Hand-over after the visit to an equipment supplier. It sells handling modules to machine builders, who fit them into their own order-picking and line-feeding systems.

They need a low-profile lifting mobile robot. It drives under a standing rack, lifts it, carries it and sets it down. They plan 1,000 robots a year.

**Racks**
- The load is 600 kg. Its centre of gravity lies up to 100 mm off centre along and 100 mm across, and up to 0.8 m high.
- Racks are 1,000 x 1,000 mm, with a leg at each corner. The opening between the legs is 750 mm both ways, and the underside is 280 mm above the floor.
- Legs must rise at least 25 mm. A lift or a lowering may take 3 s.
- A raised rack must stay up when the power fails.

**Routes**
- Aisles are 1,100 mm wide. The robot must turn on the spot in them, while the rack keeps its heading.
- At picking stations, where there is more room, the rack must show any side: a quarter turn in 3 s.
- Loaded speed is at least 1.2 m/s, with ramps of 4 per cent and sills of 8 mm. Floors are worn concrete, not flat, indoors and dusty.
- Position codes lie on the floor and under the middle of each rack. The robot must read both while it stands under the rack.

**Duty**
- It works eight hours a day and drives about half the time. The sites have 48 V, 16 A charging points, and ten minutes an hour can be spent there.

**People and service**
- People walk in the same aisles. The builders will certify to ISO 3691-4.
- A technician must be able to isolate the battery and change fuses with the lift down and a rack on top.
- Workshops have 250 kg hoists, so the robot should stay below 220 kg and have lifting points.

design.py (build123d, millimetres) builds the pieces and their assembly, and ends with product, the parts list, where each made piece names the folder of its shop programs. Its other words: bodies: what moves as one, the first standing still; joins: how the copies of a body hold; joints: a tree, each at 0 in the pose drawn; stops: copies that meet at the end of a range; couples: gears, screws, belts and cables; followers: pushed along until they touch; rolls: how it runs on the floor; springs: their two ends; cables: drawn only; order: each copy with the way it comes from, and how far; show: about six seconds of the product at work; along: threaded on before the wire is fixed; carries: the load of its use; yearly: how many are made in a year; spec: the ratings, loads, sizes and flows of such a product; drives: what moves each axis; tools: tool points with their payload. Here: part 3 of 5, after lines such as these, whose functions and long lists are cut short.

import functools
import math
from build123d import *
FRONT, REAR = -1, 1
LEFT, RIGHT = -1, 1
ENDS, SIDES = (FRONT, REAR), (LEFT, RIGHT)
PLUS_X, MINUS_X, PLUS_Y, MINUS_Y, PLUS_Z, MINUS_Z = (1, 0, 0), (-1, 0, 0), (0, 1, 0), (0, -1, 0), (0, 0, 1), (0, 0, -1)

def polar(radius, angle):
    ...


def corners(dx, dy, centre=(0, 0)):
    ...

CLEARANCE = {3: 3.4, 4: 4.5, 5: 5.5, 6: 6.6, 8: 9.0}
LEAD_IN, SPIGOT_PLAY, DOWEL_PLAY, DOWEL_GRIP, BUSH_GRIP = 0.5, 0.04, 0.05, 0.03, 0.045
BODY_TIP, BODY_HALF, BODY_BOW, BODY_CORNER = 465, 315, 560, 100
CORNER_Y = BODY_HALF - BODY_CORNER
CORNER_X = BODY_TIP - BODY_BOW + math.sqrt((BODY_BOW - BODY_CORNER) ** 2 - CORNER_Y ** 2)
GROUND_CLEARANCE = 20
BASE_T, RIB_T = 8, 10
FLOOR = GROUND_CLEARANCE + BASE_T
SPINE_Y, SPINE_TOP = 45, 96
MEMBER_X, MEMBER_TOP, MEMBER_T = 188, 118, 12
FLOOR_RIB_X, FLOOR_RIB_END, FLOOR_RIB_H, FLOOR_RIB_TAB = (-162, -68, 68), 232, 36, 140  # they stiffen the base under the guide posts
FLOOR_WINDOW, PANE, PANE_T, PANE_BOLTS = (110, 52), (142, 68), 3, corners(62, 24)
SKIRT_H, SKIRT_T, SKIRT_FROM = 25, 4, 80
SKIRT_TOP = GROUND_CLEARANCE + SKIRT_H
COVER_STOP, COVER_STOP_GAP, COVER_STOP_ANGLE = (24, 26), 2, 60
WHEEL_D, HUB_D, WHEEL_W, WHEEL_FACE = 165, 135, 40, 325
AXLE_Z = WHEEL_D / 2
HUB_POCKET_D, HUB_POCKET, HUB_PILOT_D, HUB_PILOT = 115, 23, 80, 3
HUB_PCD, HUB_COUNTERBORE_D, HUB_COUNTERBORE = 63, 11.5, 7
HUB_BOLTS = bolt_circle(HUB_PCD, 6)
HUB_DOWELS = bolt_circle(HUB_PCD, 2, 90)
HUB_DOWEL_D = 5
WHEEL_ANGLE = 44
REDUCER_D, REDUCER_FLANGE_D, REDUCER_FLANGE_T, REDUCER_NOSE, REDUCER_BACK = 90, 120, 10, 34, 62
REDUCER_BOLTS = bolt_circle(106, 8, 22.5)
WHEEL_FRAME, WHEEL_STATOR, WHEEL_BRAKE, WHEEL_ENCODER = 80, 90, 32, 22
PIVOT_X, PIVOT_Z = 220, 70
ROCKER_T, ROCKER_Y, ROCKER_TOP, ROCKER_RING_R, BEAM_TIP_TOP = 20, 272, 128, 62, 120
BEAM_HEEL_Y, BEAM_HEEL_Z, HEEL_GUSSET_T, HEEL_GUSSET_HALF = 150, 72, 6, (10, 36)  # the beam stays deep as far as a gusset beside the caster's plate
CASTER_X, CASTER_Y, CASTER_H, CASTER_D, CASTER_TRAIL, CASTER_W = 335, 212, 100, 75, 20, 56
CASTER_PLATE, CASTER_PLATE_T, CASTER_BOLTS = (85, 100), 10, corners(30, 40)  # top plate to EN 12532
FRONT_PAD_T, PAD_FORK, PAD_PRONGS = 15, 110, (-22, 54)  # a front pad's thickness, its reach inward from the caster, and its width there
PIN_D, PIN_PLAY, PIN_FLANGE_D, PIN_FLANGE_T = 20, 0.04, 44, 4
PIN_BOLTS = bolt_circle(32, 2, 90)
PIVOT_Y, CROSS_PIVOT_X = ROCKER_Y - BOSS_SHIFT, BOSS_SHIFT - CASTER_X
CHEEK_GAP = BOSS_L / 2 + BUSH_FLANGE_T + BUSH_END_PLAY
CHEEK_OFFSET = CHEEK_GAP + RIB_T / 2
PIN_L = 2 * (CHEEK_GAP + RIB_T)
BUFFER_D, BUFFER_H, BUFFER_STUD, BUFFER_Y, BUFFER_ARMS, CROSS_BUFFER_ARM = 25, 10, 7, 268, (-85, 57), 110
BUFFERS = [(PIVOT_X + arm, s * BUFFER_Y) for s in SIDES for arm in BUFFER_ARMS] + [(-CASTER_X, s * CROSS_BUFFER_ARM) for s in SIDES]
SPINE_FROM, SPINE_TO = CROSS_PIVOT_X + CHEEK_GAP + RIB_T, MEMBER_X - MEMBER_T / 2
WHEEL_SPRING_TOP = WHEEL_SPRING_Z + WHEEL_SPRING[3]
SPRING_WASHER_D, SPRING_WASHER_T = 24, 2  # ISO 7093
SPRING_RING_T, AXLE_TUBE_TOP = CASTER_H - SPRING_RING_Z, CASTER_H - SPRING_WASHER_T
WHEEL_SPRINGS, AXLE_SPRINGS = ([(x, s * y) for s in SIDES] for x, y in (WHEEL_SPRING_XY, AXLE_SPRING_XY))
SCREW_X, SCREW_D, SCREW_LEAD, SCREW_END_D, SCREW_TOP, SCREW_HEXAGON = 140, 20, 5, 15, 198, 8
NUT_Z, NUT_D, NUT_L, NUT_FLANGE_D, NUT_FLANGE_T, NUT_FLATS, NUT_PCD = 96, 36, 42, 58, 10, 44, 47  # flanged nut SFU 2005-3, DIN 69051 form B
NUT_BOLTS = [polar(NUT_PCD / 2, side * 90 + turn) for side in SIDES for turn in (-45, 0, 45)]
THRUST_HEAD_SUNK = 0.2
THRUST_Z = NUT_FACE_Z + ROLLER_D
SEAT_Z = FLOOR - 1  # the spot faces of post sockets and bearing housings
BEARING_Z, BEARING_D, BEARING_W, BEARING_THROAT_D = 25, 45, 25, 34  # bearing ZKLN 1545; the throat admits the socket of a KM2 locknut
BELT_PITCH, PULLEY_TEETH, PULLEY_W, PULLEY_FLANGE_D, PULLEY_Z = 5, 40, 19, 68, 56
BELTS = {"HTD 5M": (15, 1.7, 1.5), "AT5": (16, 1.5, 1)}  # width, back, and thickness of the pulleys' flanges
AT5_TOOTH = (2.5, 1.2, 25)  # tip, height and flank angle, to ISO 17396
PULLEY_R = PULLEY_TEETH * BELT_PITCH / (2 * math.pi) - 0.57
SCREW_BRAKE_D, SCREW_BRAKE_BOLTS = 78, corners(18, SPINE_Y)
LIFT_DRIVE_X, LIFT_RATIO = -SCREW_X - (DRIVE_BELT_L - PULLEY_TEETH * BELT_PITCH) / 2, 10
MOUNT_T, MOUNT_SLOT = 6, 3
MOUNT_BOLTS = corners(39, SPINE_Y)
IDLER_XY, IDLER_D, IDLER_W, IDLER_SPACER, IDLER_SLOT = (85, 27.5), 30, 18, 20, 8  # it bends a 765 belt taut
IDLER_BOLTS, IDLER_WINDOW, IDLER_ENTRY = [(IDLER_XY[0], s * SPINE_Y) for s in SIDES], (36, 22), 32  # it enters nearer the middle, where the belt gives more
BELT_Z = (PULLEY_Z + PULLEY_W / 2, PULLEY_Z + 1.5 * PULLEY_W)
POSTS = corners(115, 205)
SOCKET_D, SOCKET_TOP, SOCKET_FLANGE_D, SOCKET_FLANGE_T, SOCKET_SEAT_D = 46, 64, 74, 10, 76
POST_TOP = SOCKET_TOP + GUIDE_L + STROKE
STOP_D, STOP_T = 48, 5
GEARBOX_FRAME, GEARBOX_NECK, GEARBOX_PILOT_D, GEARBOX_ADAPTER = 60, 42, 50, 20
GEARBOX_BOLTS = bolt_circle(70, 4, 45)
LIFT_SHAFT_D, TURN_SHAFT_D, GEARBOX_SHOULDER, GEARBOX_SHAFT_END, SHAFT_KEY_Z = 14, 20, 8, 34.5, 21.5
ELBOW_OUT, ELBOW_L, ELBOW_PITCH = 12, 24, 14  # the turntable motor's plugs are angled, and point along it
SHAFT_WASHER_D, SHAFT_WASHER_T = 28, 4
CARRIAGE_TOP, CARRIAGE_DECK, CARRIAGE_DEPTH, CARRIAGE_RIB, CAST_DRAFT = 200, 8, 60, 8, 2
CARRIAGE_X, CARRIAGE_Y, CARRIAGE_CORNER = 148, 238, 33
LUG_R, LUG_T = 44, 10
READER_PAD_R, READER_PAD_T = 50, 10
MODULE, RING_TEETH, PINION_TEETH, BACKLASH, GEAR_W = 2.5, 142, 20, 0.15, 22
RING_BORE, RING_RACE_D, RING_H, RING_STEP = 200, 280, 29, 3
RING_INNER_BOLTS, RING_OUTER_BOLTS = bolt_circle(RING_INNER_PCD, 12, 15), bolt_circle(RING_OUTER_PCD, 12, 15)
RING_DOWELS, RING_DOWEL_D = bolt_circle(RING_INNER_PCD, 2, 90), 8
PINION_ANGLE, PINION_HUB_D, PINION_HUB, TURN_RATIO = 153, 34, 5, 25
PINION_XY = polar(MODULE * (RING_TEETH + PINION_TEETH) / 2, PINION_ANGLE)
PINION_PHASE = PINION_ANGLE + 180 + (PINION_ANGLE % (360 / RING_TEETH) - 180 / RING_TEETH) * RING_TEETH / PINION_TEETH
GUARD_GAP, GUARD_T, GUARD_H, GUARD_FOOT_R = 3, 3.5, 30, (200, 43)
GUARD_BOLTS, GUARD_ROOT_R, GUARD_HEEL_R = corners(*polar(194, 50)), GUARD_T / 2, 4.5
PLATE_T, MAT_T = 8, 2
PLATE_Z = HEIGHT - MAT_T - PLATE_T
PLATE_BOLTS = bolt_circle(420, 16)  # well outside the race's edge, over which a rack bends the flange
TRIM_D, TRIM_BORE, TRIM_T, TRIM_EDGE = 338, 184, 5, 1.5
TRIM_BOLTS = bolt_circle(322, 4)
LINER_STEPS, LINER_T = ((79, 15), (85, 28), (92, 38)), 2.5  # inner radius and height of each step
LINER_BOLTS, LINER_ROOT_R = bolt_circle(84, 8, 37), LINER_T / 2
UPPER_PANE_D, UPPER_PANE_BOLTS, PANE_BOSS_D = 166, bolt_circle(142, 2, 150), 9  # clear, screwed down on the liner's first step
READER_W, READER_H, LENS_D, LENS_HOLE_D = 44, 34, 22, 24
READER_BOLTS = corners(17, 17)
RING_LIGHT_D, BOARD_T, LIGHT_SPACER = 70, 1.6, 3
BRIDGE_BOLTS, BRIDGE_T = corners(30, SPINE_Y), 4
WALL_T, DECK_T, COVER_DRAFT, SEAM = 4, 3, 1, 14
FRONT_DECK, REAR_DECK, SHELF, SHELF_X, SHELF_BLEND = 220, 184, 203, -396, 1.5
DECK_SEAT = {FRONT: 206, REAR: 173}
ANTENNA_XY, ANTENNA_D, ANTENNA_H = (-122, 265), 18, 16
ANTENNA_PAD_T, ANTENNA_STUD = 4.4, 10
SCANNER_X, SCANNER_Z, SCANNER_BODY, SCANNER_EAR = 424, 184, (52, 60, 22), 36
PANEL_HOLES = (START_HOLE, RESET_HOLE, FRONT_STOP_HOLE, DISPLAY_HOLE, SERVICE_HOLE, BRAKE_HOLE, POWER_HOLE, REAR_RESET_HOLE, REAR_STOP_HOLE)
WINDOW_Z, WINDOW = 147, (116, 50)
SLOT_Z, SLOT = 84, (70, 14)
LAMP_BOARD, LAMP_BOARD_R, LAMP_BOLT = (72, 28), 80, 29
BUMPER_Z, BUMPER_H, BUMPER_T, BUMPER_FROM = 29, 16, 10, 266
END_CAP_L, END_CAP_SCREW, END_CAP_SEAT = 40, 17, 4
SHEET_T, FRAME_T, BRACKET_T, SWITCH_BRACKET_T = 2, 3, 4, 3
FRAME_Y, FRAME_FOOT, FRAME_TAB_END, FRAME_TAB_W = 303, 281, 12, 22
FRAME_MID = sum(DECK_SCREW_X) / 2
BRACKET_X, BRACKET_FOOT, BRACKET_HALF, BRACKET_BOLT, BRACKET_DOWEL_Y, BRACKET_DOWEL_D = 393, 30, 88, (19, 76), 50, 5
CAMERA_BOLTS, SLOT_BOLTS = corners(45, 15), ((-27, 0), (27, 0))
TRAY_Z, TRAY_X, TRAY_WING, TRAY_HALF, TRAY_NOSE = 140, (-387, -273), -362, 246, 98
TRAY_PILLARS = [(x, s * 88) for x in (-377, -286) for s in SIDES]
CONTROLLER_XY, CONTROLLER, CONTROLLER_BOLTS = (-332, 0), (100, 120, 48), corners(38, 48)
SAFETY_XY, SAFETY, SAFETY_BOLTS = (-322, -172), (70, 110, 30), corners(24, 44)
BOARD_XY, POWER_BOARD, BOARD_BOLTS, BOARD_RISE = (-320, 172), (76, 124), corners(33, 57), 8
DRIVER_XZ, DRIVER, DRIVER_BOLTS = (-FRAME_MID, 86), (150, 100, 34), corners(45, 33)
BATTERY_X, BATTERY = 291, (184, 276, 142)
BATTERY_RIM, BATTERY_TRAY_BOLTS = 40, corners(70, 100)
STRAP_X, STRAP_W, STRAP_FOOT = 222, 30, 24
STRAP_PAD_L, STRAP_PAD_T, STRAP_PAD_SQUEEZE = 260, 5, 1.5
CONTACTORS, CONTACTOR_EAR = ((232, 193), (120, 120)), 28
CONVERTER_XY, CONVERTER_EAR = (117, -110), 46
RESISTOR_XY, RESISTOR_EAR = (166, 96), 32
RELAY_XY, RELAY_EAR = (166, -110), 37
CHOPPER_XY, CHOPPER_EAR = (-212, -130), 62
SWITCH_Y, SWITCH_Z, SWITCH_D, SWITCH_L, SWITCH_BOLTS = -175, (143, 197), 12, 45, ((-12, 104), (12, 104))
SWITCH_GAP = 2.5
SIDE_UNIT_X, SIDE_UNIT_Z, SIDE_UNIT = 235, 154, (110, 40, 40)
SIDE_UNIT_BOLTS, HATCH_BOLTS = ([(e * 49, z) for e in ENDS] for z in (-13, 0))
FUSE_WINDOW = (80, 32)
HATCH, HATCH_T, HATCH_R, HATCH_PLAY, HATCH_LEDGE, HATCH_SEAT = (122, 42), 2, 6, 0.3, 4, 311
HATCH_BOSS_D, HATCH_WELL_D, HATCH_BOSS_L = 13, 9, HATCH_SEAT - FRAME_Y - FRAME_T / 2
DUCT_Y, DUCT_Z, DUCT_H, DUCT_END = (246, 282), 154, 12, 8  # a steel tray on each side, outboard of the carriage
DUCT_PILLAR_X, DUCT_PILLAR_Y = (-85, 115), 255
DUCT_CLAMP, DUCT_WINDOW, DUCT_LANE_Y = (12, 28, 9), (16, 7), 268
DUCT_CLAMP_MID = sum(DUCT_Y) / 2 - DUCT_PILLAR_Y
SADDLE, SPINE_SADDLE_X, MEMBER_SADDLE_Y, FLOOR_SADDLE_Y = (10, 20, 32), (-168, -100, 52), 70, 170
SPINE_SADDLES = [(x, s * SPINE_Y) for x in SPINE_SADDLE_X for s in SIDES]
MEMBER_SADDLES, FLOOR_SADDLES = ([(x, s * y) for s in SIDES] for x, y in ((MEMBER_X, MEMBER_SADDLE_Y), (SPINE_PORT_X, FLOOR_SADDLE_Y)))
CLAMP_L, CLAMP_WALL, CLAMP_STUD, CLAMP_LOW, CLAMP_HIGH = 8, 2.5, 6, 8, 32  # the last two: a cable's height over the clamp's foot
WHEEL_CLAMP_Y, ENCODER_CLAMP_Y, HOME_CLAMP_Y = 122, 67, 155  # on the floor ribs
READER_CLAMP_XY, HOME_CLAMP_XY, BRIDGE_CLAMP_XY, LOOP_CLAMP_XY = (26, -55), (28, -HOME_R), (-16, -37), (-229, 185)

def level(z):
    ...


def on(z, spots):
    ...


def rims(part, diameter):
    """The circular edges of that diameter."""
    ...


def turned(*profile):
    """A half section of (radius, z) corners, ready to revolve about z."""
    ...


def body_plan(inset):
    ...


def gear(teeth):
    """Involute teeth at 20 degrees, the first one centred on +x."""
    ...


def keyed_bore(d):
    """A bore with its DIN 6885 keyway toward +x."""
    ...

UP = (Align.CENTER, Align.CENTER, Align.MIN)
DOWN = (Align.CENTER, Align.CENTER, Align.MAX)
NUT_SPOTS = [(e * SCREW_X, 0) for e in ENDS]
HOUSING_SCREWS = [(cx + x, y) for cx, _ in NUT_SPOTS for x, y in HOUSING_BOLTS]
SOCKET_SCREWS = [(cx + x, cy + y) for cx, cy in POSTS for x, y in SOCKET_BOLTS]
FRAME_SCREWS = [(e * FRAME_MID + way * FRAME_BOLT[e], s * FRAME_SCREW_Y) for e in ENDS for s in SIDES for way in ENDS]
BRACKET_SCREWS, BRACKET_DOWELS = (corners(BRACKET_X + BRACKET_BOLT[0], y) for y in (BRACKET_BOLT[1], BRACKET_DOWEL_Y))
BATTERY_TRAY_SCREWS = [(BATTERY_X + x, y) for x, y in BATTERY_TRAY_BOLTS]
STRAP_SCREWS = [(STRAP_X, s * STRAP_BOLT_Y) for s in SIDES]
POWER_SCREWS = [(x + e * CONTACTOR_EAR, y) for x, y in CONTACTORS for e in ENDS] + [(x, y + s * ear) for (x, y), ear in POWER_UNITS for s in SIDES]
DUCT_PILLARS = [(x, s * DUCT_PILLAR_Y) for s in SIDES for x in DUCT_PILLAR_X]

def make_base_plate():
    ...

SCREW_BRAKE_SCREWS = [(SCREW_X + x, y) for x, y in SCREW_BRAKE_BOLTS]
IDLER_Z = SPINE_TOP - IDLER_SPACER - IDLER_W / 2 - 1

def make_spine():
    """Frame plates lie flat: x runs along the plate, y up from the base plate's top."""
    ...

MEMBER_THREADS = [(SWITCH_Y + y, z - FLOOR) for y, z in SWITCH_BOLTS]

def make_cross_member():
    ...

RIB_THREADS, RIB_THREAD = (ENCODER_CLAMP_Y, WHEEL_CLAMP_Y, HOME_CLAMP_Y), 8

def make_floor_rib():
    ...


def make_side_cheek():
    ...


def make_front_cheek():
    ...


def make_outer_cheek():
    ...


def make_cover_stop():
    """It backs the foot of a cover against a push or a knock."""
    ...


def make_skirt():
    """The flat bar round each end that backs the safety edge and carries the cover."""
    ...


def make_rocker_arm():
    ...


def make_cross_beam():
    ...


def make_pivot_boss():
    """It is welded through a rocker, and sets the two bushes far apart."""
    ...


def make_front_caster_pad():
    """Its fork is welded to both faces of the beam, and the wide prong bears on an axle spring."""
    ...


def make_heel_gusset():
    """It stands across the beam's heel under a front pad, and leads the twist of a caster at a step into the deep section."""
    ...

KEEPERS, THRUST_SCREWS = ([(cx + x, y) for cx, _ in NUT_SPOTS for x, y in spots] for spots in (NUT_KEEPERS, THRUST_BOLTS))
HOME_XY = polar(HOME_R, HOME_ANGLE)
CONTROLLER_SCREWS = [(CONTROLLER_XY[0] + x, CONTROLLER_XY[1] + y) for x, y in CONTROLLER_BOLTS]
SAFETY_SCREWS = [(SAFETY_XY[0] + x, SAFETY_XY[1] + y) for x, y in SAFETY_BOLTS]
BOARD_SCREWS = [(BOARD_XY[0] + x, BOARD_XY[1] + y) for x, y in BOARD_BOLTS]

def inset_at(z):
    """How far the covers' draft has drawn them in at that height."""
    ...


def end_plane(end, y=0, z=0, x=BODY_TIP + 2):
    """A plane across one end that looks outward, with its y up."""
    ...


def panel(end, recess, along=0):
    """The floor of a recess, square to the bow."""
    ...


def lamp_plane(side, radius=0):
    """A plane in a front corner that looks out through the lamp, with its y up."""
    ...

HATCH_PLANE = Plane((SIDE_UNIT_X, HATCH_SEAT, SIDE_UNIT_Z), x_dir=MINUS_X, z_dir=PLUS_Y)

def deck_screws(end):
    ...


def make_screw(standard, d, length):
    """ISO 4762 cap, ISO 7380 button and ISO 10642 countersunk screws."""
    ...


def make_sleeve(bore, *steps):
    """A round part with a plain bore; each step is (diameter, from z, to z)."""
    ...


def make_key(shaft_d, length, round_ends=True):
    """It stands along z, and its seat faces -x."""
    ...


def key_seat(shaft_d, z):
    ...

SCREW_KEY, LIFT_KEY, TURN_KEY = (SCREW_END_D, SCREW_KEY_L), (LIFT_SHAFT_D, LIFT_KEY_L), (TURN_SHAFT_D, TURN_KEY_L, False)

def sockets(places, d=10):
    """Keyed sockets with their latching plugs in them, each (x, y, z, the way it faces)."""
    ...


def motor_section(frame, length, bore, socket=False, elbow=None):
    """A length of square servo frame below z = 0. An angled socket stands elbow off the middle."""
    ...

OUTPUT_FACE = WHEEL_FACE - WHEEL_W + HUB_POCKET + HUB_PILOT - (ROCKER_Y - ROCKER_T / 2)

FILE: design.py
CARRIER_D, CARRIER_END = 56, -30


def make_wheel_reducer():
    """Its flange bears on the rocker at z = 0."""
    with BuildPart() as reducer:
        add(make_sleeve(0, (REDUCER_D - SPIGOT_PLAY, 15 - REDUCER_BACK, REDUCER_NOSE), (REDUCER_FLANGE_D, -REDUCER_FLANGE_T, 0)))
        chamfer(reducer.edges().group_by(Axis.Z)[-1], 1)
        with Locations((0, 0, 15 - REDUCER_BACK)):
            add(motor_section(WHEEL_FRAME, 15, []))
        add(make_sleeve(0, (CARRIER_D + 0.1, CARRIER_END - 0.5, REDUCER_NOSE), (72.2, CARRIER_END - 0.5, 0.1), (WHEEL_FRAME / 5 + 1, -REDUCER_BACK, 0)), mode=Mode.SUBTRACT)
        with Locations(REDUCER_BOLTS):
            Hole(CLEARANCE[6] / 2, REDUCER_FLANGE_T)
    return reducer.part


def make_wheel_output():
    """The planet carrier with its output flange."""
    with BuildPart() as output:
        add(make_sleeve(0, (72, CARRIER_END, 0), (CARRIER_D, 0, REDUCER_NOSE + 0.1), (HUB_PILOT_D - SPIGOT_PLAY, REDUCER_NOSE + 0.1, OUTPUT_FACE)))
        chamfer(output.edges().group_by(Axis.Z)[-1], LEAD_IN)
        with Locations((0, 0, CARRIER_END)):
            Hole(WHEEL_FRAME / 10 + 0.5, 22)
        with Locations(on(OUTPUT_FACE, HUB_BOLTS)):
            Hole(3, 12)
        with Locations(on(OUTPUT_FACE, HUB_DOWELS)):
            CounterSinkHole(HUB_DOWEL_D / 2 + DOWEL_PLAY, HUB_DOWEL_D / 2 + LEAD_IN, 9, counter_sink_angle=90)  # the pilot centres the wheel
    return output.part


GEARBOX_AXIS = -GEARBOX_NECK - GEARBOX_FRAME / 2
GEARBOX_INPUT = GEARBOX_FRAME / 2 + GEARBOX_ADAPTER
GEARBOX_SIDE = Plane((GEARBOX_INPUT - GEARBOX_ADAPTER / 2, GEARBOX_FRAME / 2, GEARBOX_AXIS + ELBOW_PITCH / 2), x_dir=MINUS_X, z_dir=PLUS_Y)  # a thread for a cable clamp


def make_angle_gearbox(shaft_d):
    """Its output flange lies at z = 0, and its motor points to +x."""
    with BuildPart() as gearbox:
        with BuildSketch():
            RectangleRounded(GEARBOX_FRAME, GEARBOX_FRAME, 8.5)
        extrude(amount=-14)
        add(make_sleeve(0, (GEARBOX_PILOT_D - SPIGOT_PLAY, 0, 3), (GEARBOX_FRAME - 2, -GEARBOX_NECK, 0)))
        with Locations((-GEARBOX_FRAME / 2, 0, GEARBOX_AXIS)):
            Box(GEARBOX_FRAME + GEARBOX_ADAPTER, GEARBOX_FRAME, GEARBOX_FRAME, align=(Align.MIN, Align.CENTER, Align.CENTER))
        fillet(gearbox.edges().filter_by(Axis.X).filter_by(lambda e: e.length > GEARBOX_FRAME), 4)
        add(make_sleeve(0, (shaft_d + 3.1, GEARBOX_AXIS - 12, 3), (44.2, -36.1, -15.9)), mode=Mode.SUBTRACT)
        with Locations(Plane.YZ * Pos(0, GEARBOX_AXIS)):
            Cylinder(GEARBOX_FRAME / 10 + 0.5, GEARBOX_INPUT, align=UP, mode=Mode.SUBTRACT)
        with Locations(GEARBOX_BOLTS):
            Hole(5 / 2, 12)
        with Locations(GEARBOX_SIDE):
            Hole(4 / 2, RIB_THREAD)
    return gearbox.part


def make_gearbox_shaft(d, *key):
    with BuildPart() as shaft:
        add(make_sleeve(0, (d + 3, GEARBOX_AXIS - 11, GEARBOX_SHOULDER), (44, -36, -16), (d - 0.02, 0, GEARBOX_SHAFT_END)))
        chamfer(shaft.edges().group_by(Axis.Z)[-1], LEAD_IN)
        add(key_seat(d, SHAFT_KEY_Z) * make_key(d, *key), mode=Mode.SUBTRACT)
        with Locations((0, 0, GEARBOX_SHAFT_END)):
            Hole(5 / 2, 11)
    return shaft.part

def make_caster_plate():
    with BuildPart() as plate:
        with BuildSketch(level(CASTER_H)):
            RectangleRounded(*CASTER_PLATE, 8)
        extrude(amount=-CASTER_PLATE_T)
        add(make_sleeve(0, (60, CASTER_H - 16, CASTER_H - CASTER_PLATE_T)))
        add(make_sleeve(0, (36.1, CASTER_H - 16, CASTER_H - 8), (48.1, CASTER_H - 8.1, CASTER_H - 1.9)), mode=Mode.SUBTRACT)
        with Locations(CASTER_BOLTS):
            Hole(CLEARANCE[8] / 2)
    return plate.part


def make_caster_fork():
    with BuildPart() as fork:
        add(make_sleeve(0, (60, CASTER_D + 3, CASTER_H - 16.05), (36, CASTER_D + 3, CASTER_H - 8), (48, CASTER_H - 8, CASTER_H - 2)))
        with BuildSketch(Plane.XZ):
            Polygon((-24, CASTER_D + 3), (CASTER_TRAIL - 11, CASTER_D / 2 - 7), (CASTER_TRAIL + 13, CASTER_D / 2), (26, CASTER_D + 3), align=None)
            with Locations((CASTER_TRAIL, CASTER_D / 2)):
                Circle(14)
                Circle(6.05, mode=Mode.SUBTRACT)
        extrude(amount=6, both=True)
    return fork.part


def make_caster_wheels():
    with BuildPart() as wheels:
        add(make_sleeve(0, (12, -7, 7), (CASTER_D, 6.2, CASTER_W / 2), (CASTER_D, -CASTER_W / 2, -6.2)))
        fillet(rims(wheels, CASTER_D), 3)
    return wheels.part


SCREW_SHOULDER = PULLEY_Z + 2 * PULLEY_W


def make_ball_screw():
    # The ball track is drawn as rings
    tracks = [(SCREW_D / 2 - dip, z + rise) for z in range(SCREW_SHOULDER + 3, SCREW_TOP - 4, SCREW_LEAD) for dip, rise in ((0, 0), (1.3, 1.5), (0, 3))]
    end = SCREW_END_D / 2
    with BuildPart() as screw:
        revolve(turned((0, BEARING_Z - 5.5), (end - LEAD_IN, BEARING_Z - 5.5), (end, BEARING_Z - 5), (end, SCREW_SHOULDER), (SCREW_D / 2, SCREW_SHOULDER), *tracks,
                       (SCREW_D / 2, SCREW_TOP), (0, SCREW_TOP)), Axis.Z)
        add([key_seat(SCREW_END_D, z) * make_key(*SCREW_KEY) for z in BELT_Z], mode=Mode.SUBTRACT)
        with BuildSketch(level(SCREW_TOP)):  # a key holds the screw here while its locknut is turned
            RegularPolygon(SCREW_HEXAGON / 2, 6, major_radius=False)
        extrude(amount=-SCREW_HEXAGON, mode=Mode.SUBTRACT)
    return screw.part


def make_ball_nut():
    with BuildPart() as nut:
        add(make_sleeve(SCREW_D + 0.1, (NUT_FLANGE_D, 0, NUT_FLANGE_T), (NUT_D - SPIGOT_PLAY, 0, NUT_L)))
        Box(NUT_FLATS, NUT_FLANGE_D, NUT_L, align=UP, mode=Mode.INTERSECT)
        with Locations(NUT_BOLTS):
            Hole(6 / 2)
    return nut.part


def make_bearing_inner():
    return make_sleeve(SCREW_END_D, (27.9, 0, BEARING_W), (35, 3, BEARING_W - 3))


def make_bearing_outer():
    with BuildPart() as ring:
        add(make_sleeve(28, (BEARING_D, 0, BEARING_W)))
        add(make_sleeve(0, (35.1, 2.95, BEARING_W - 2.95)), mode=Mode.SUBTRACT)
    return ring.part


def make_locknut():
    with BuildPart() as nut:
        add(make_sleeve(SCREW_END_D, (25, 0, 5)))
        with PolarLocations(12.5, 4):
            Box(4, 4, 5, align=UP, mode=Mode.SUBTRACT)
    return nut.part


def belt_tooth(profile, play=0):
    """It stands on the belt's inside at the origin, and points to -x. With play it is a pulley's groove."""
    tip, height, flank = AT5_TOOTH
    with BuildSketch() as tooth:
        if profile == "AT5":
            half = [(-height - play / 2, tip / 2 + play), (0.3, tip / 2 + play + (height + 0.3) * math.tan(math.radians(flank)))]
            Polygon(*[(x, -y) for x, y in half], *reversed(half), align=None)
        else:
            with Locations((-0.5, 0)):
                Circle(1.5 + play)
    return tooth.sketch


def make_pulley(profile, bore, hub):
    flange, groove = BELTS[profile][2], belt_tooth(profile, 0.2)
    with BuildPart() as pulley:
        with BuildSketch():
            Circle(PULLEY_R)
            with PolarLocations(PULLEY_R, PULLEY_TEETH):
                add(groove, mode=Mode.SUBTRACT)
        extrude(amount=PULLEY_W)
        add(make_sleeve(0, (PULLEY_FLANGE_D, 0, flange), (PULLEY_FLANGE_D, PULLEY_W - flange, PULLEY_W), (24, -hub, flange)))
        extrude(keyed_bore(bore), PULLEY_W, both=True, mode=Mode.SUBTRACT)
    return pulley.part


SCREW_BRAKE_Z, SCREW_BRAKE_DISC = PULLEY_Z + PULLEY_W, (66, 4, 8)
SCREW_BRAKE_EAR_Z, SCREW_BRAKE_EAR_T = SPINE_TOP - SCREW_BRAKE_Z, 4
SCREW_BRAKE_PLUGS = [(2 - SCREW_BRAKE_D / 2, -8, 13, MINUS_X)]


def make_screw_brake_disc():
    with BuildPart() as disc:
        add(make_sleeve(0, (24, 0, PULLEY_W), SCREW_BRAKE_DISC))
        extrude(keyed_bore(SCREW_END_D), PULLEY_W, mode=Mode.SUBTRACT)
    return disc.part


def make_screw_brake():
    """It hangs between the spines by two ears."""
    d, low, high = SCREW_BRAKE_DISC
    with BuildPart() as brake:
        add(make_sleeve(26, (SCREW_BRAKE_D, 1, PULLEY_W + 1)))
        add(make_sleeve(0, (d + 1, low - 0.2, high + 0.2)), mode=Mode.SUBTRACT)
        with Locations([(0, s * (SCREW_BRAKE_D / 2 - 3), PULLEY_W - 4) for s in SIDES]):
            Box(24, 6, SCREW_BRAKE_EAR_Z - PULLEY_W + 4, align=UP)
        with BuildSketch(level(SCREW_BRAKE_EAR_Z)):
            with Locations([(0, s * (SPINE_Y - 3)) for s in SIDES]):
                RectangleRounded(48, 18, 3)
            with Locations(SCREW_BRAKE_BOLTS):
                Circle(CLEARANCE[5] / 2, mode=Mode.SUBTRACT)
        extrude(amount=SCREW_BRAKE_EAR_T)
        add(sockets(SCREW_BRAKE_PLUGS, 8))
    return brake.part


def make_belt(profile, *wheels):
    """It runs anticlockwise round its wheels, each (x, y, radius of the belt's inside). The radius is negative where its back runs on an idler."""
    normals = [math.degrees(math.atan2(b[1] - a[1], b[0] - a[0]) - math.acos((a[2] - b[2]) / math.dist(a[:2], b[:2]))) for a, b in zip(wheels, wheels[1:] + wheels[:1])]
    wraps = [(wheel, start, (stop - start) % 360 - 360 * (wheel[2] < 0)) for wheel, start, stop in zip(wheels, normals[-1:] + normals, normals)]
    spot = lambda wheel, angle, out: Vector(wheel[:2]) + polar(wheel[2] + out, angle)

    def loop(out):
        arcs = [Edge.make_three_point_arc(*(spot(wheel, start + sweep * k / 2, out) for k in range(3))) for wheel, start, sweep in wraps]
        return Wire([edge for a, b in zip(arcs, arcs[1:] + arcs[:1]) for edge in (a, Edge.make_line(a @ 1, b @ 0))])

    (width, back, _), tooth = BELTS[profile], belt_tooth(profile)
    path, grooves = loop(0), range(-360, 720, 360 // PULLEY_TEETH)
    meshed = sorted(path.param_at_point(spot(wheel, angle, 0)) for wheel, start, sweep in wraps for angle in grooves if start + 1 < angle < start + sweep - 1)
    spans = [(a, b, round((b - a) * path.length / BELT_PITCH)) for a, b in zip(meshed, [*meshed[1:], meshed[0] + 1])]
    pitches = [(a + (b - a) * k / count) % 1 for a, b, count in spans for k in range(count)]
    with BuildPart() as belt:
        with BuildSketch():
            add(Face(loop(back), [path]))
            with Locations([Location(path @ u, math.degrees(math.atan2(-(path % u).X, (path % u).Y))) for u in pitches]):
                add(tooth)
        extrude(amount=width / 2, both=True)
    return belt.part


def make_idler_axle():
    return make_sleeve(6.1, (14, -IDLER_W / 2 - 1, IDLER_W / 2 + 1), (19, -6, 6))


def make_idler_roller():
    with BuildPart() as roller:
        add(make_sleeve(14.1, (IDLER_D, -IDLER_W / 2, IDLER_W / 2)))
        Cylinder(19.1 / 2, 12.1, mode=Mode.SUBTRACT)
    return roller.part


def raceway(play):
    """The four-point ball track between the races."""
    r, z, c = RING_RACE_D / 2 + play, (RING_H + RING_STEP) / 2, 7
    return [(r, -1), (r, z - c), (r + c, z), (r, z + c), (r, RING_H + RING_STEP + 1)]


def make_inner_race():
    with BuildPart() as race:
        revolve(turned((RING_BORE / 2, -1), *raceway(0), (RING_BORE / 2, RING_H + RING_STEP + 1)), Axis.Z)
        Cylinder(RING_RACE_D, RING_H, align=UP, mode=Mode.INTERSECT)
        with Locations(on(RING_H, RING_INNER_BOLTS)):
            CounterBoreHole(CLEARANCE[8] / 2, 7.5, 9)
        with Locations(RING_DOWELS):
            Hole((RING_DOWEL_D + DOWEL_PLAY) / 2)
    return race.part


def make_geared_race():
    with BuildPart() as race:
        extrude(level(RING_STEP + 0.5) * gear(RING_TEETH), GEAR_W - 1)
        add(make_sleeve(0, (MODULE * (RING_TEETH - 4), RING_STEP, RING_STEP + RING_H)))
        revolve(turned((0, -1), *raceway(0.08), (0, RING_H + RING_STEP + 1)), Axis.Z, mode=Mode.SUBTRACT)
        with Locations(on(RING_STEP + RING_H, RING_OUTER_BOLTS)):
            Hole(4, 20)
    return race.part


def make_safety_edge():
    with BuildPart() as edge:
        extrude(body_plan(-BUMPER_T), BUMPER_H / 2, both=True)
        fillet(edge.edges().filter_by(Axis.Z, reverse=True), BUMPER_H / 2 - 1)
        extrude(body_plan(0), BUMPER_H, both=True, mode=Mode.SUBTRACT)
        split(bisect_by=Plane.YZ.offset(BUMPER_FROM))
    return edge.part


# ---------------------------------------------------------------- bought electrics

EAR_T, UNIT_THREAD = 4, 9


def make_grommet(hole, t, wall):
    """It lines a hole in a plate that lies between z = 0 and t."""
    return make_sleeve(hole - 2 * wall, (hole + 2, -1.5, 0), (hole, 0, t), (hole + 4, t, t + 1.5))


def make_wire_saddle():
    """The cables are pressed in through the slit in its top."""
    length, width, height = SADDLE
    with BuildPart() as saddle:
        with BuildSketch(Plane.YZ):
            RectangleRounded(width, height, 3, align=(Align.CENTER, Align.MIN))
            with Locations((0, 3)):
                RectangleRounded(width - 4, height - 5, 2, align=(Align.CENTER, Align.MIN), mode=Mode.SUBTRACT)
                Rectangle(1, height, align=(Align.CENTER, Align.MIN), mode=Mode.SUBTRACT)
        extrude(amount=length / 2, both=True)
        Cylinder(5 / 2, 8, align=DOWN)
    return saddle.part


def make_cable_clamp(height, *cables):
    """It snaps shut on cables that run along x, at that height over its foot."""
    places = [(k - (len(cables) - 1) / 2) * ELBOW_PITCH for k in range(len(cables))]
    r = max(cables) / 2 + CLAMP_WALL
    with BuildPart() as clamp:
        with BuildSketch(Plane.YZ) as section:
            Rectangle(2 * (places[-1] + r), height + r, align=(Align.CENTER, Align.MIN))
            fillet(section.vertices().group_by(Axis.Y)[-1], 4)
            for y, d in zip(places, cables):
                with Locations((y, height)):
                    Circle(d / 2 + 0.1, mode=Mode.SUBTRACT)
                    Rectangle(1, r, align=(Align.CENTER, Align.MIN), mode=Mode.SUBTRACT)
        extrude(amount=CLAMP_L / 2, both=True)
        Cylinder(4 / 2, CLAMP_STUD, align=DOWN)
    return clamp.part


def make_tray_clamp():
    """It holds the leads down in a cable tray, under the tray's own screw; x points outward from that screw."""
    length, width, height = DUCT_CLAMP
    with BuildPart() as clamp:
        with BuildSketch(Plane.XZ):
            with Locations((DUCT_CLAMP_MID, 0)):
                Rectangle(width, height, align=(Align.CENTER, Align.MIN))
            with Locations((DUCT_LANE_Y - DUCT_PILLAR_Y, 0)):
                RectangleRounded(DUCT_WINDOW[0], 2 * DUCT_WINDOW[1], 1, mode=Mode.SUBTRACT)
        extrude(amount=length / 2, both=True)
        Hole(CLEARANCE[5] / 2)
    return clamp.part


def make_strap_pad():
    with BuildPart() as pad:
        Box(STRAP_W, STRAP_PAD_L, STRAP_PAD_T, align=DOWN)
    return pad.part


def cased(size, plugs=(), ears=(), threads=(), thread=4, corner=4, plug_d=10):
    """A unit in a case that stands on z = 0, with sockets, and with ears or tapped holes to fix it."""
    with BuildPart() as unit:
        with BuildSketch():
            RectangleRounded(size[0], size[1], corner)
        extrude(amount=size[2])
        if ears:
            with BuildSketch():
                SlotCenterPoint((0, 0), ears[0], 13)
                with Locations(ears):
                    Circle(CLEARANCE[thread] / 2, mode=Mode.SUBTRACT)
            extrude(amount=EAR_T)
        if plugs:
            add(sockets(plugs, plug_d))
        if threads:
            with Locations(threads):
                Hole(thread / 2, UNIT_THREAD)
    return unit.part


def finned(case, size, ribs):
    """Cooling grooves in a case's top."""
    with BuildPart() as unit:
        add(case)
        with Locations([(0, y, size[2]) for y in ribs]):
            Box(size[0] - 20, 3, 10, mode=Mode.SUBTRACT)
    return unit.part


BATTERY_PLUGS = [(x, s * BATTERY[1] / 2, 120, (0, s, 0)) for x, s in ((-33, RIGHT), (-11, RIGHT), (-11, LEFT))]
CONTROLLER_PLUGS = [(x, s * CONTROLLER[1] / 2, z, (0, s, 0)) for s in SIDES for z, row in ((14, (-27, 0, 27)), (36, (-39, -13, 13, 39))) for x in row]
SAFETY_PLUGS = [(x, y, SAFETY[2], PLUS_Z) for x in (-16, 16) for y in range(-45, 46, 15)] + [(0, -45, SAFETY[2], PLUS_Z)]
DRIVER_PLUGS = ([(x, y, DRIVER[2], PLUS_Z) for y in (-38, -18) for x in (-30, 0, 30)]
                + [(x, DRIVER[1] / 2, 20, PLUS_Y) for x in range(-56, 57, 28)])
CONTACTOR, CONVERTER = (40, 40, 56), (74, 76, 32)
RESISTOR, RELAY, CHOPPER = (16, 50, 16), (18, 60, 36), (60, 110, 26)
CONTACTOR_PLUGS = [(x, y, CONTACTOR[2], PLUS_Z) for y in (9, -9) for x in (-9, 9)]  # output, input, coil, and a tap on the output
FUSE_PLUGS = [(x, y, SIDE_UNIT[2], PLUS_Z) for y, row in ((-4, (6, 23, 45)), (11, (-40, -25, 45))) for x in row] + [(-SIDE_UNIT[0] / 2, 6, 30, MINUS_X)]
ISOLATOR_X, FUSE_ROW, FUSE_FACE_DEPTH = -22, (2, 13, 22, 31), 8
CONVERTER_PLUGS = [(e * 32, 0, CONVERTER[2], PLUS_Z) for e in ENDS]
REMOTE_PLUGS = [(x, y, SIDE_UNIT[2], PLUS_Z) for y in (-9, 9) for x in (-45, -15, 15, 45)] + [(SIDE_UNIT[0] / 2, 6, z, PLUS_X) for z in (23, 34)]
RESISTOR_PLUGS = [(0, s * 18, RESISTOR[2], PLUS_Z) for s in SIDES]
RELAY_PLUGS = [(0, y, RELAY[2], PLUS_Z) for y in (-21, -7, 7, 21)]
CHOPPER_PLUGS = [(x, -CHOPPER[1] / 2, 17, MINUS_Y) for x in (18, -18)] + [(-20, -44, CHOPPER[2], PLUS_Z)]  # plus, minus and the cut-out
SCANNER_PLUGS = [(-13, s * SCANNER_BODY[1] / 2, 9, (0, s, 0)) for s in SIDES]  # data, and the two field outputs
READER_PLUGS = [(0, READER_W / 2, 26, PLUS_Y), (-READER_W / 2, 0, 22, MINUS_X)]
DEPTH_CAMERA, SLOT_UNIT, SOUNDER = (122, 52, 56), (68, 13, 26), (104, 44, 28)
CAMERA_PLUGS, SOUNDER_PLUGS = [(-48, -DEPTH_CAMERA[1] / 2, 20, MINUS_Y)], [(-SOUNDER[0] / 2, 0, 14, MINUS_X)]
SLOT_PLUGS, SLOT_SPACER_D = [(SLOT_UNIT[0] / 2, 0, 7, PLUS_X)], 8


def make_battery():
    with BuildPart() as pack:
        add(cased(BATTERY, BATTERY_PLUGS, plug_d=15))
        with Locations(BATTERY_TRAY_BOLTS):
            Hole(5, 4)
        with Locations([(20, s * 90, BATTERY[2]) for s in SIDES]):
            Box(90, 30, 40, mode=Mode.SUBTRACT)
            Box(90, 8, 8, align=DOWN)
    return pack.part


def make_controller():
    return finned(cased(CONTROLLER, CONTROLLER_PLUGS, threads=CONTROLLER_BOLTS), CONTROLLER, (-36, -29, -22, -15, 15, 22, 29, 36))


def make_safety_controller():
    return cased(SAFETY, SAFETY_PLUGS, threads=SAFETY_BOLTS)


def make_servo_driver():
    return finned(cased(DRIVER, DRIVER_PLUGS, threads=DRIVER_BOLTS, plug_d=13), DRIVER, range(-4, 45, 8))


def make_contactor():
    return cased(CONTACTOR, CONTACTOR_PLUGS, [(e * CONTACTOR_EAR, 0) for e in ENDS], thread=5, corner=12)


def make_fuse_box():
    """The isolator's knob and the four fuses stand in a recess of the face by which it is fixed."""
    with BuildPart() as box:
        add(cased(SIDE_UNIT, FUSE_PLUGS, threads=SIDE_UNIT_BOLTS + HATCH_BOLTS))
        Box(FUSE_WINDOW[0] - 4, FUSE_WINDOW[1] - 2, FUSE_FACE_DEPTH, align=UP, mode=Mode.SUBTRACT)
        with Locations((ISOLATOR_X, 0, FUSE_FACE_DEPTH)):
            Cylinder(12, 3, align=DOWN)
            Box(26, 6, FUSE_FACE_DEPTH + FRAME_T + 1, align=DOWN)
        with Locations([(x, 0, FUSE_FACE_DEPTH) for x in FUSE_ROW]):
            Box(6, 20, FUSE_FACE_DEPTH + FRAME_T, align=DOWN)
    return box.part


def make_precharge_resistor():
    return cased(RESISTOR, RESISTOR_PLUGS, [(0, s * RESISTOR_EAR) for s in SIDES], thread=5, corner=1)


def make_release_relay():
    return cased(RELAY, RELAY_PLUGS, [(0, s * RELAY_EAR) for s in SIDES], thread=5, corner=2)


def make_brake_chopper():
    return finned(cased(CHOPPER, CHOPPER_PLUGS, [(0, s * CHOPPER_EAR) for s in SIDES], thread=5, plug_d=13), CHOPPER, range(-30, 47, 8))


def make_converter():
    return finned(cased(CONVERTER, CONVERTER_PLUGS, [(0, s * CONVERTER_EAR) for s in SIDES], thread=5, plug_d=8), CONVERTER, range(-28, 29, 8))


def make_remote_module():
    return cased(SIDE_UNIT, REMOTE_PLUGS, threads=SIDE_UNIT_BOLTS, plug_d=8)


def make_laser_scanner():
    with BuildPart() as scanner:
        add(cased(SCANNER_BODY, SCANNER_PLUGS, [(0, s * SCANNER_EAR) for s in SIDES], corner=8, plug_d=8))
        with Locations((0, 0, SCANNER_BODY[2])):
            Cone(25, 24, 27, align=UP)
            Cylinder(25.8, 3, align=UP)  # the rings at the foot and the top of its window
        with Locations((0, 0, SCANNER_BODY[2] + 27)):
            Cylinder(24.8, 3, align=DOWN)
            Hole(23, 0.8)
        fillet(rims(scanner, 2 * 24.8).sort_by(Axis.Z)[-1], 1)
    return scanner.part


def make_depth_camera():
    with BuildPart() as camera:
        add(cased(DEPTH_CAMERA, CAMERA_PLUGS, threads=CAMERA_BOLTS, corner=6))
        with BuildSketch(level(DEPTH_CAMERA[2])):
            RectangleRounded(DEPTH_CAMERA[0] - 8, DEPTH_CAMERA[1] - 8, 4)
        extrude(amount=-12, taper=25, mode=Mode.SUBTRACT)
        with Locations([(x, 0, DEPTH_CAMERA[2] - 12) for x in (-28, 0, 28)]):
            Cylinder(7, 2, align=UP)
        for s in SIDES:  # ribs in the hood part the windows
            with BuildSketch(Plane.YZ.offset(14 * s)):
                for way in SIDES:
                    Polygon((way * 13, DEPTH_CAMERA[2] - 12), (way * 22, DEPTH_CAMERA[2] - 12), (way * 22, DEPTH_CAMERA[2]), align=None)
            extrude(amount=0.75, both=True)
    return camera.part


def make_sounder():
    with BuildPart() as sounder:
        add(cased(SOUNDER, SOUNDER_PLUGS, threads=CAMERA_BOLTS, corner=6))
        with Locations((0, 0, SOUNDER[2])):
            Cone(8, 18, 6, align=DOWN, mode=Mode.SUBTRACT)
    return sounder.part


def make_slot_unit(raised):
    """The low obstacle sensor or the charging contacts, behind the slot of a cover."""
    with BuildPart() as unit:
        add(cased(SLOT_UNIT, SLOT_PLUGS, threads=SLOT_BOLTS, corner=1))
        with Locations([(s * 16, 0, SLOT_UNIT[2] - 0.5) for s in SIDES]):
            Box(22, 8, 2, mode=Mode.ADD if raised else Mode.SUBTRACT)
    return unit.part


def make_code_reader():
    """Its face lies at z = 0, with the lens above and the case below."""
    with BuildPart() as reader:
        with Locations(Rot(180, 0, 0)):
            add(cased((READER_W, READER_W, READER_H), READER_PLUGS, threads=READER_BOLTS, thread=3, corner=3, plug_d=8))
        Cylinder(LENS_D / 2, 16, align=UP)
        with Locations((0, 0, 16)):
            Hole(LENS_D / 2 - 3, 1.5)
    return reader.part


BUTTON_DEPTH, STOP_BUTTON_DEPTH, DISPLAY_DEPTH = 28, 34, 22


def make_push_button(d):
    with BuildPart() as button:
        revolve(turned((0, -BUTTON_DEPTH), (d / 2, -BUTTON_DEPTH), (d / 2, 0), (d / 2 + 2, 0), (d / 2 + 2, 1), (d / 2, 2.5), (d / 2 - 2, 2.5), (d / 2 - 2, 1.5), (d / 2 - 3, 1.5), (d / 2 - 3, 2.5), (0, 2.5)), Axis.Z)
    return button.part


def make_stop_button():
    with BuildPart() as button:
        add(make_sleeve(0, (22, -STOP_BUTTON_DEPTH, 0), (27, 0, 2), (18, 0, 7), (31, 7, 17)))
        fillet(button.edges().group_by(Axis.Z)[-1], 5)
    return button.part


def make_display():
    """A touch display that mounts in one 22 mm hole."""
    with BuildPart() as display:
        add(cased((96, 48, 8)))
        Cylinder(11, DISPLAY_DEPTH, align=DOWN)
        with Locations((0, 0, 8)):
            Box(82, 38, 1, mode=Mode.SUBTRACT)
    return display.part


def make_antenna():
    with BuildPart() as antenna:
        add(make_sleeve(0, (6, -ANTENNA_STUD, 0), (ANTENNA_D, 0, ANTENNA_H)))
        fillet(antenna.edges().group_by(Axis.Z)[-1], 3)
    return antenna.part


# ---------------------------------------------------------------- where everything stands

def facing(origin, way, x_dir=None):
    return Plane(origin, x_dir=x_dir, z_dir=way).location


def spread(place, spots, z=0):
    return [place * Pos(x, y, z) for x, y in spots]


def standing(spots, z):
    return spread(Location(), spots, z)


def lengthwise(x, y, z, t):
    """A flat plate stood up along x, with its middle at y."""
    return facing((x, y + t / 2, z), MINUS_Y, PLUS_X)


def crosswise(x, y, z, t, way=1):
    """A flat plate stood up across the robot, with its middle at x."""
    return facing((x - way * t / 2, y, z), (way, 0, 0), (0, way, 0))


def turn_for(way, forward=REAR):
    return Rot(0, 0, 0 if way == forward else 180)


OVER = Rot(180, 0, 0)
PIVOTS = [facing((PIVOT_X, s * PIVOT_Y, PIVOT_Z), (0, s, 0), (-s, 0, 0)) for s in SIDES] + [facing((CROSS_PIVOT_X, 0, PIVOT_Z), MINUS_X, MINUS_Y)]
PINS = [p * Pos(0, 0, PIN_L / 2) for p in PIVOTS]
CASTERS = corners(CASTER_X, CASTER_Y)
CASTER_PLATES = [Pos(x, y) * Rot(0, 0, 90 * (x > 0)) for x, y in CASTERS]
CASTER_NAMES = [f"{end} {side}" for end in ("front", "rear") for side in ("left", "right")]
REDUCERS = [facing((0, s * (ROCKER_Y - ROCKER_T / 2), AXLE_Z), (0, s, 0), PLUS_X) for s in SIDES]
WHEEL_MOTORS = [p * Pos(0, 0, -REDUCER_BACK) for p in REDUCERS]
WHEELS = [p * Pos(0, 0, WHEEL_FACE - ROCKER_Y + ROCKER_T / 2) * Rot(0, 0, WHEEL_ANGLE) for p in REDUCERS]
LIFT_GEARBOX = facing((LIFT_DRIVE_X, 0, SPINE_TOP + MOUNT_T), MINUS_Z, MINUS_Y)
TURN_GEARBOX = facing((*PINION_XY, CARRIAGE_TOP - LUG_T), PLUS_Z, PLUS_Y)
TURN_SHAFT = Pos(*PINION_XY, CARRIAGE_TOP - LUG_T) * Rot(0, 0, PINION_PHASE)
LIFT_MOTOR = LIFT_GEARBOX * facing((GEARBOX_INPUT, 0, GEARBOX_AXIS), MINUS_X, MINUS_Z)
TURN_MOTOR = TURN_GEARBOX * facing((GEARBOX_INPUT, 0, GEARBOX_AXIS), MINUS_X, MINUS_Y)
SHAFT_END = GEARBOX_SHOULDER + PINION_HUB + GEAR_W
SCREWS = standing(NUT_SPOTS, 0)
SCREW_BRAKE = Pos(SCREW_X, 0, SCREW_BRAKE_Z)
READERS = [Pos(0, 0, CARRIAGE_TOP - READER_PAD_T), Pos(0, 0, SPINE_TOP + BRIDGE_T) * OVER]
READER_STACKS = (READER_PAD_T + LINER_T, BRIDGE_T)
RING_LIGHTS = [p * Pos(0, 0, stack + LIGHT_SPACER) for p, stack in zip(READERS, READER_STACKS)]
FRAMES = {e: [Pos(e * FRAME_MID, s * FRAME_Y, FLOOR) * Rot(0, 0, 90 * s) for s in SIDES] for e in ENDS}
DRIVERS = [facing((DRIVER_XZ[0], s * (FRAME_Y - FRAME_T / 2), DRIVER_XZ[1]), (0, -s, 0), (s, 0, 0)) for s in SIDES]
REMOTE, FUSE_BOX = (facing((SIDE_UNIT_X, s * (FRAME_Y - FRAME_T / 2), SIDE_UNIT_Z), (0, -s, 0), (s, 0, 0)) for s in SIDES)
BRACKETS = [Pos(e * BRACKET_X, 0, FLOOR) * turn_for(e) for e in ENDS]
BRACKET_FACES = [end_plane(e, 0, 0, BRACKET_X + BRACKET_T / 2).location for e in ENDS]
SCANNERS = [Pos(e * SCANNER_X, 0, SCANNER_Z) * turn_for(e) for e in ENDS]
TRAY_TOP = TRAY_Z + SHEET_T
LIFT_SWITCHES = [facing((SPINE_TO - SWITCH_BRACKET_T, SWITCH_Y, z), MINUS_X) for z in SWITCH_Z]
LIFT_SWITCH_REACH = SPINE_TO - SWITCH_BRACKET_T - CARRIAGE_X - SWITCH_GAP
HOME_SWITCH = Pos(*HOME_XY, CARRIAGE_TOP)
IDLER = Pos(*IDLER_XY, IDLER_Z)
SCREW_PULLEYS = [(x, y, PULLEY_R) for x, y in NUT_SPOTS]
STOP_INSET = SKIRT_T + COVER_STOP_GAP + BASE_T
COVER_STOPS = [turn_for(e) * Pos(x, y, FLOOR) * Rot(0, 0, angle) * facing((radius - STOP_INSET, 0, 0), PLUS_X, PLUS_Y) for e in ENDS
               for x, y, angle, radius in ((0, 0, 0, BODY_TIP), *((CORNER_X, s * CORNER_Y, s * COVER_STOP_ANGLE, BODY_CORNER) for s in SIDES))]
LAMPS = [lamp_plane(s).location for s in SIDES]
LAMP_BOARDS = [p * Pos(0, 0, LAMP_BOARD_R - BOARD_T) for p in LAMPS]
ANTENNAS = [Pos(ANTENNA_XY[0], s * ANTENNA_XY[1], FRONT_DECK) for s in SIDES]
END_CAPS = [facing((e * BUMPER_FROM, s * BODY_HALF, BUMPER_Z), (0, s, 0), (-e, 0, 0)) for e in ENDS for s in SIDES]
SURROUNDS = [facing((0, s * (BODY_HALF - inset_at(AXLE_Z)), AXLE_Z), (0, s, inset_at(SKIRT_TOP + 1)), (-s, 0, 0)) for s in SIDES]
SPRING_WASHERS = standing(WHEEL_SPRINGS, WHEEL_SPRING_TOP) + standing(AXLE_SPRINGS, AXLE_TUBE_TOP)
DUCT_CLAMPS = [Pos(x, y, DUCT_Z + SHEET_T) * Rot(0, 0, math.copysign(90, y)) for x, y in DUCT_PILLARS]
ACROSS, RIB_TOP = Rot(0, 0, 90), FLOOR + FLOOR_RIB_H
SADDLES = standing(SPINE_SADDLES, SPINE_TOP) + [p * ACROSS for p in standing(MEMBER_SADDLES, MEMBER_TOP) + standing(FLOOR_SADDLES, FLOOR)]
WHEEL_CLAMPS, ENCODER_CLAMPS = (standing([(FLOOR_RIB_X[0], s * y) for s in SIDES], RIB_TOP) for y in (WHEEL_CLAMP_Y, ENCODER_CLAMP_Y))
# Each loop to the carriage hangs between two clamps, of which the first rides with it
LOOP_CLAMPS = [TURN_GEARBOX * GEARBOX_SIDE.location, Pos(*LOOP_CLAMP_XY, FLOOR) * ACROSS]
READER_CLAMPS = [Pos(*READER_CLAMP_XY, CARRIAGE_TOP - CARRIAGE_DECK) * OVER, Pos(*BRIDGE_CLAMP_XY, SPINE_TOP + BRIDGE_T)]
HOME_CLAMPS = [Pos(*HOME_CLAMP_XY, CARRIAGE_TOP - CARRIAGE_DECK) * OVER, Pos(FLOOR_RIB_X[2], -HOME_CLAMP_Y, RIB_TOP)]


def in_panel(hole, z=0):
    return panel(*hole[:3]).location * Pos(0, 0, z)


SMALL_HOLES, LARGE_HOLES = ([h for h in PANEL_HOLES if h[3] == d] for d in (16, 22))
PANEL_NUT_H = 3

# Screws by their job: standard, diameter, length and places
FASTENERS = {
    "Pin screw": ("ISO7380", 5, 12, [q for p in PINS for q in spread(p, PIN_BOLTS, PIN_FLANGE_T)]),
    "Caster screw": ("ISO4762", 8, 20, [q * OVER for p in CASTER_PLATES for q in spread(p, CASTER_BOLTS, CASTER_H - CASTER_PLATE_T)]),
    "Reducer screw": ("ISO4762", 6, 25, [q for p in REDUCERS for q in spread(p * OVER, REDUCER_BOLTS, REDUCER_FLANGE_T)]),
    "Wheel screw": ("ISO4762", 6, 16, [q for p in WHEELS for q in spread(p, HUB_BOLTS, -HUB_COUNTERBORE)]),

    "Socket screw": ("ISO4762", 6, 16, standing(SOCKET_SCREWS, SEAT_Z + SOCKET_FLANGE_T)),
    "Stop screw": ("ISO10642", 8, 20, standing(POSTS, POST_TOP + STOP_T)),
    "Housing screw": ("ISO10642", 6, 25, [p * OVER for p in standing(HOUSING_SCREWS, GROUND_CLEARANCE)]),
    "Wheel spring screw": ("ISO4762", 8, 100, standing(WHEEL_SPRINGS, WHEEL_SPRING_TOP + SPRING_WASHER_T)),
    "Axle spring screw": ("ISO4762", 8, 80, standing(AXLE_SPRINGS, CASTER_H)),
    "Thrust plate screw": ("ISO10642", 4, 12, [p * OVER for p in standing(THRUST_SCREWS, THRUST_Z + THRUST_HEAD_SUNK)]),
    "Screw brake screw": ("ISO4762", 5, 12, standing(SCREW_BRAKE_SCREWS, SPINE_TOP + SCREW_BRAKE_EAR_T)),
    "Idler screw": ("ISO4762", 6, 45, [IDLER * OVER * Pos(0, 0, IDLER_W / 2 + 1)]),
    "Idler plate screw": ("ISO4762", 5, 16, standing(IDLER_BOLTS, SPINE_TOP + MOUNT_T)),
    "Lift gearbox screw": ("ISO10642", 5, 16, spread(LIFT_GEARBOX, GEARBOX_BOLTS, MOUNT_T)),
    "Turn gearbox screw": ("ISO10642", 5, 20, spread(TURN_GEARBOX, GEARBOX_BOLTS, LUG_T)),
    "Shaft screw": ("ISO10642", 5, 12, [p * Pos(0, 0, SHAFT_END + SHAFT_WASHER_T) for p in (LIFT_GEARBOX, TURN_SHAFT)]),
    "Mount screw": ("ISO4762", 5, 16, spread(Pos(LIFT_DRIVE_X, 0), MOUNT_BOLTS, SPINE_TOP + MOUNT_T)),
    "Race screw": ("ISO4762", 8, 35, standing(RING_INNER_BOLTS, CARRIAGE_TOP + RING_H - 9)),
    "Guard screw": ("ISO7380", 4, 10, standing(GUARD_BOLTS, CARRIAGE_TOP + GUARD_T)),
    "Flange screw": ("ISO10642", 8, 25, standing(RING_OUTER_BOLTS, PLATE_Z)),
    "Plate screw": ("ISO10642", 8, 16, standing(PLATE_BOLTS, PLATE_Z + PLATE_T)),
    "Centre ring screw": ("ISO10642", 3, 12, standing(TRIM_BOLTS, PLATE_Z + TRIM_T)),
    "Liner screw": ("ISO7380", 4, 12, standing(LINER_BOLTS, CARRIAGE_TOP + LINER_T)),
    "Upper pane screw": ("ISO7380", 4, 25, standing(UPPER_PANE_BOLTS, CARRIAGE_TOP + LINER_STEPS[0][1] + PANE_T)),
    "Upper reader screw": ("ISO7380", 3, 25, spread(RING_LIGHTS[0], READER_BOLTS, BOARD_T)),
    "Lower reader screw": ("ISO7380", 3, 16, spread(RING_LIGHTS[1], READER_BOLTS, BOARD_T)),
    "Pane screw": ("ISO7380", 5, 10, standing(PANE_BOLTS, FLOOR + PANE_T)),
    "Bridge screw": ("ISO7380", 5, 12, standing(BRIDGE_BOLTS, SPINE_TOP + BRIDGE_T)),
    "Switch bracket screw": ("ISO7380", 5, 12, [facing((SPINE_TO - SWITCH_BRACKET_T, y, z + FLOOR), MINUS_X) for y, z in MEMBER_THREADS]),
    "Frame screw": ("ISO7380", 5, 10, standing(FRAME_SCREWS, FLOOR + FRAME_T)),
    "Driver screw": ("ISO7380", 4, 10, [q for p in DRIVERS for q in spread(p * OVER, DRIVER_BOLTS, FRAME_T)]),
    "Side unit screw": ("ISO7380", 4, 10, [q for p in (REMOTE, FUSE_BOX) for q in spread(p * OVER, [(x, -y) for x, y in SIDE_UNIT_BOLTS], FRAME_T)]),
    "Hatch screw": ("ISO7380", 4, 12, spread(HATCH_PLANE.location, HATCH_BOLTS, HATCH_T - HATCH_BOSS_L)),
    "Cable tray screw": ("ISO7380", 5, 20, [p * Pos(0, 0, DUCT_CLAMP[2]) for p in DUCT_CLAMPS]),
    "Bracket screw": ("ISO7380", 5, 10, standing(BRACKET_SCREWS, FLOOR + BRACKET_T)),
    "Sensor screw": ("ISO7380", 4, 10, [q for p in BRACKET_FACES for q in spread(p * Pos(0, WINDOW_Z) * OVER, CAMERA_BOLTS, BRACKET_T)]),
    "Slot unit screw": ("ISO4762", 4, 50, [q for p in BRACKET_FACES for q in spread(p * Pos(0, SLOT_Z) * OVER, SLOT_BOLTS, BRACKET_T)]),
    "Scanner screw": ("ISO7380", 4, 8, [q for p in SCANNERS for q in spread(p, [(0, s * SCANNER_EAR) for s in SIDES], EAR_T)]),
    "Tray screw": ("ISO7380", 6, 10, standing(TRAY_PILLARS, TRAY_TOP)),
    "Controller screw": ("ISO7380", 4, 8, [p * OVER for p in standing(CONTROLLER_SCREWS + SAFETY_SCREWS, TRAY_Z)]),
    "Board screw": ("ISO7380", 3, 6, standing(BOARD_SCREWS, TRAY_Z + BOARD_RISE + BOARD_T)),
    "Power unit screw": ("ISO4762", 5, 10, standing(POWER_SCREWS, FLOOR + EAR_T)),
    "Battery tray screw": ("ISO7380", 5, 10, standing(BATTERY_TRAY_SCREWS, FLOOR + SHEET_T)),
    "Strap screw": ("ISO4762", 6, 10, standing(STRAP_SCREWS, FLOOR + SHEET_T)),
    "Cover screw": ("ISO4762", 4, 10, [p for e in ENDS for p in standing(deck_screws(e), DECK_SEAT[e] + DECK_T)]),
    "End cap screw": ("ISO7380", 4, 8, [p * Pos(END_CAP_SCREW, 0, END_CAP_SEAT) for p in END_CAPS]),
}


def placed(shape, places):
    return [place * shape for place in places]


def screws(job):
    return placed(make_screw(*FASTENERS[job][:3]), FASTENERS[job][3])


if __name__ == "__main__":
    assembly = Compound(children=[
        Pos(0, 0, GROUND_CLEARANCE) * make_base_plate(),  # Base plate-1
        *placed(make_spine(), [lengthwise(0, s * SPINE_Y, FLOOR, RIB_T) for s in SIDES]),  # Spine
        crosswise(MEMBER_X, 0, FLOOR, MEMBER_T) * make_cross_member(),  # Cross member-1
        *placed(make_floor_rib(), [crosswise(x, 0, FLOOR, BASE_T, s) for x in FLOOR_RIB_X for s in SIDES]),  # Floor rib
        *placed(make_side_cheek(), [lengthwise(PIVOT_X, s * (PIVOT_Y - CHEEK_OFFSET), PIVOT_Z, RIB_T) for s in SIDES]),  # Side cheek
        PIVOTS[2] * Pos(0, 0, -CHEEK_GAP - RIB_T) * make_front_cheek(),  # Front cheek-1
        *placed(make_outer_cheek(), [p * Pos(0, 0, CHEEK_GAP) for p in PIVOTS]),  # Outer cheek
        *placed(make_skirt(), [Pos(0, 0, GROUND_CLEARANCE) * turn_for(e) for e in ENDS]),  # Skirt
        *placed(make_cover_stop(), COVER_STOPS),  # Cover stop
        *placed(make_sleeve(0, (6, -BUFFER_STUD, 0), (BUFFER_D, 0, BUFFER_H)), standing(BUFFERS, FLOOR)),  # Buffer
        *placed(make_rocker_arm(), [lengthwise(PIVOT_X, s * ROCKER_Y, PIVOT_Z, ROCKER_T) for s in SIDES]),  # Rocker arm
        crosswise(-CASTER_X, 0, PIVOT_Z, ROCKER_T) * make_cross_beam(),  # Cross beam-1
        *placed(make_pivot_boss(), PIVOTS),  # Pivot boss
        *placed(make_front_caster_pad(), [Pos(*CASTERS[0], CASTER_H + FRONT_PAD_T) * OVER, Pos(*CASTERS[1], CASTER_H)]),  # Front caster pad
        *placed(make_heel_gusset(), [lengthwise(-CASTER_X, s * (BEAM_HEEL_Y + HEEL_GUSSET_T / 2), BEAM_HEEL_Z, HEEL_GUSSET_T) for s in SIDES]),  # Heel gusset
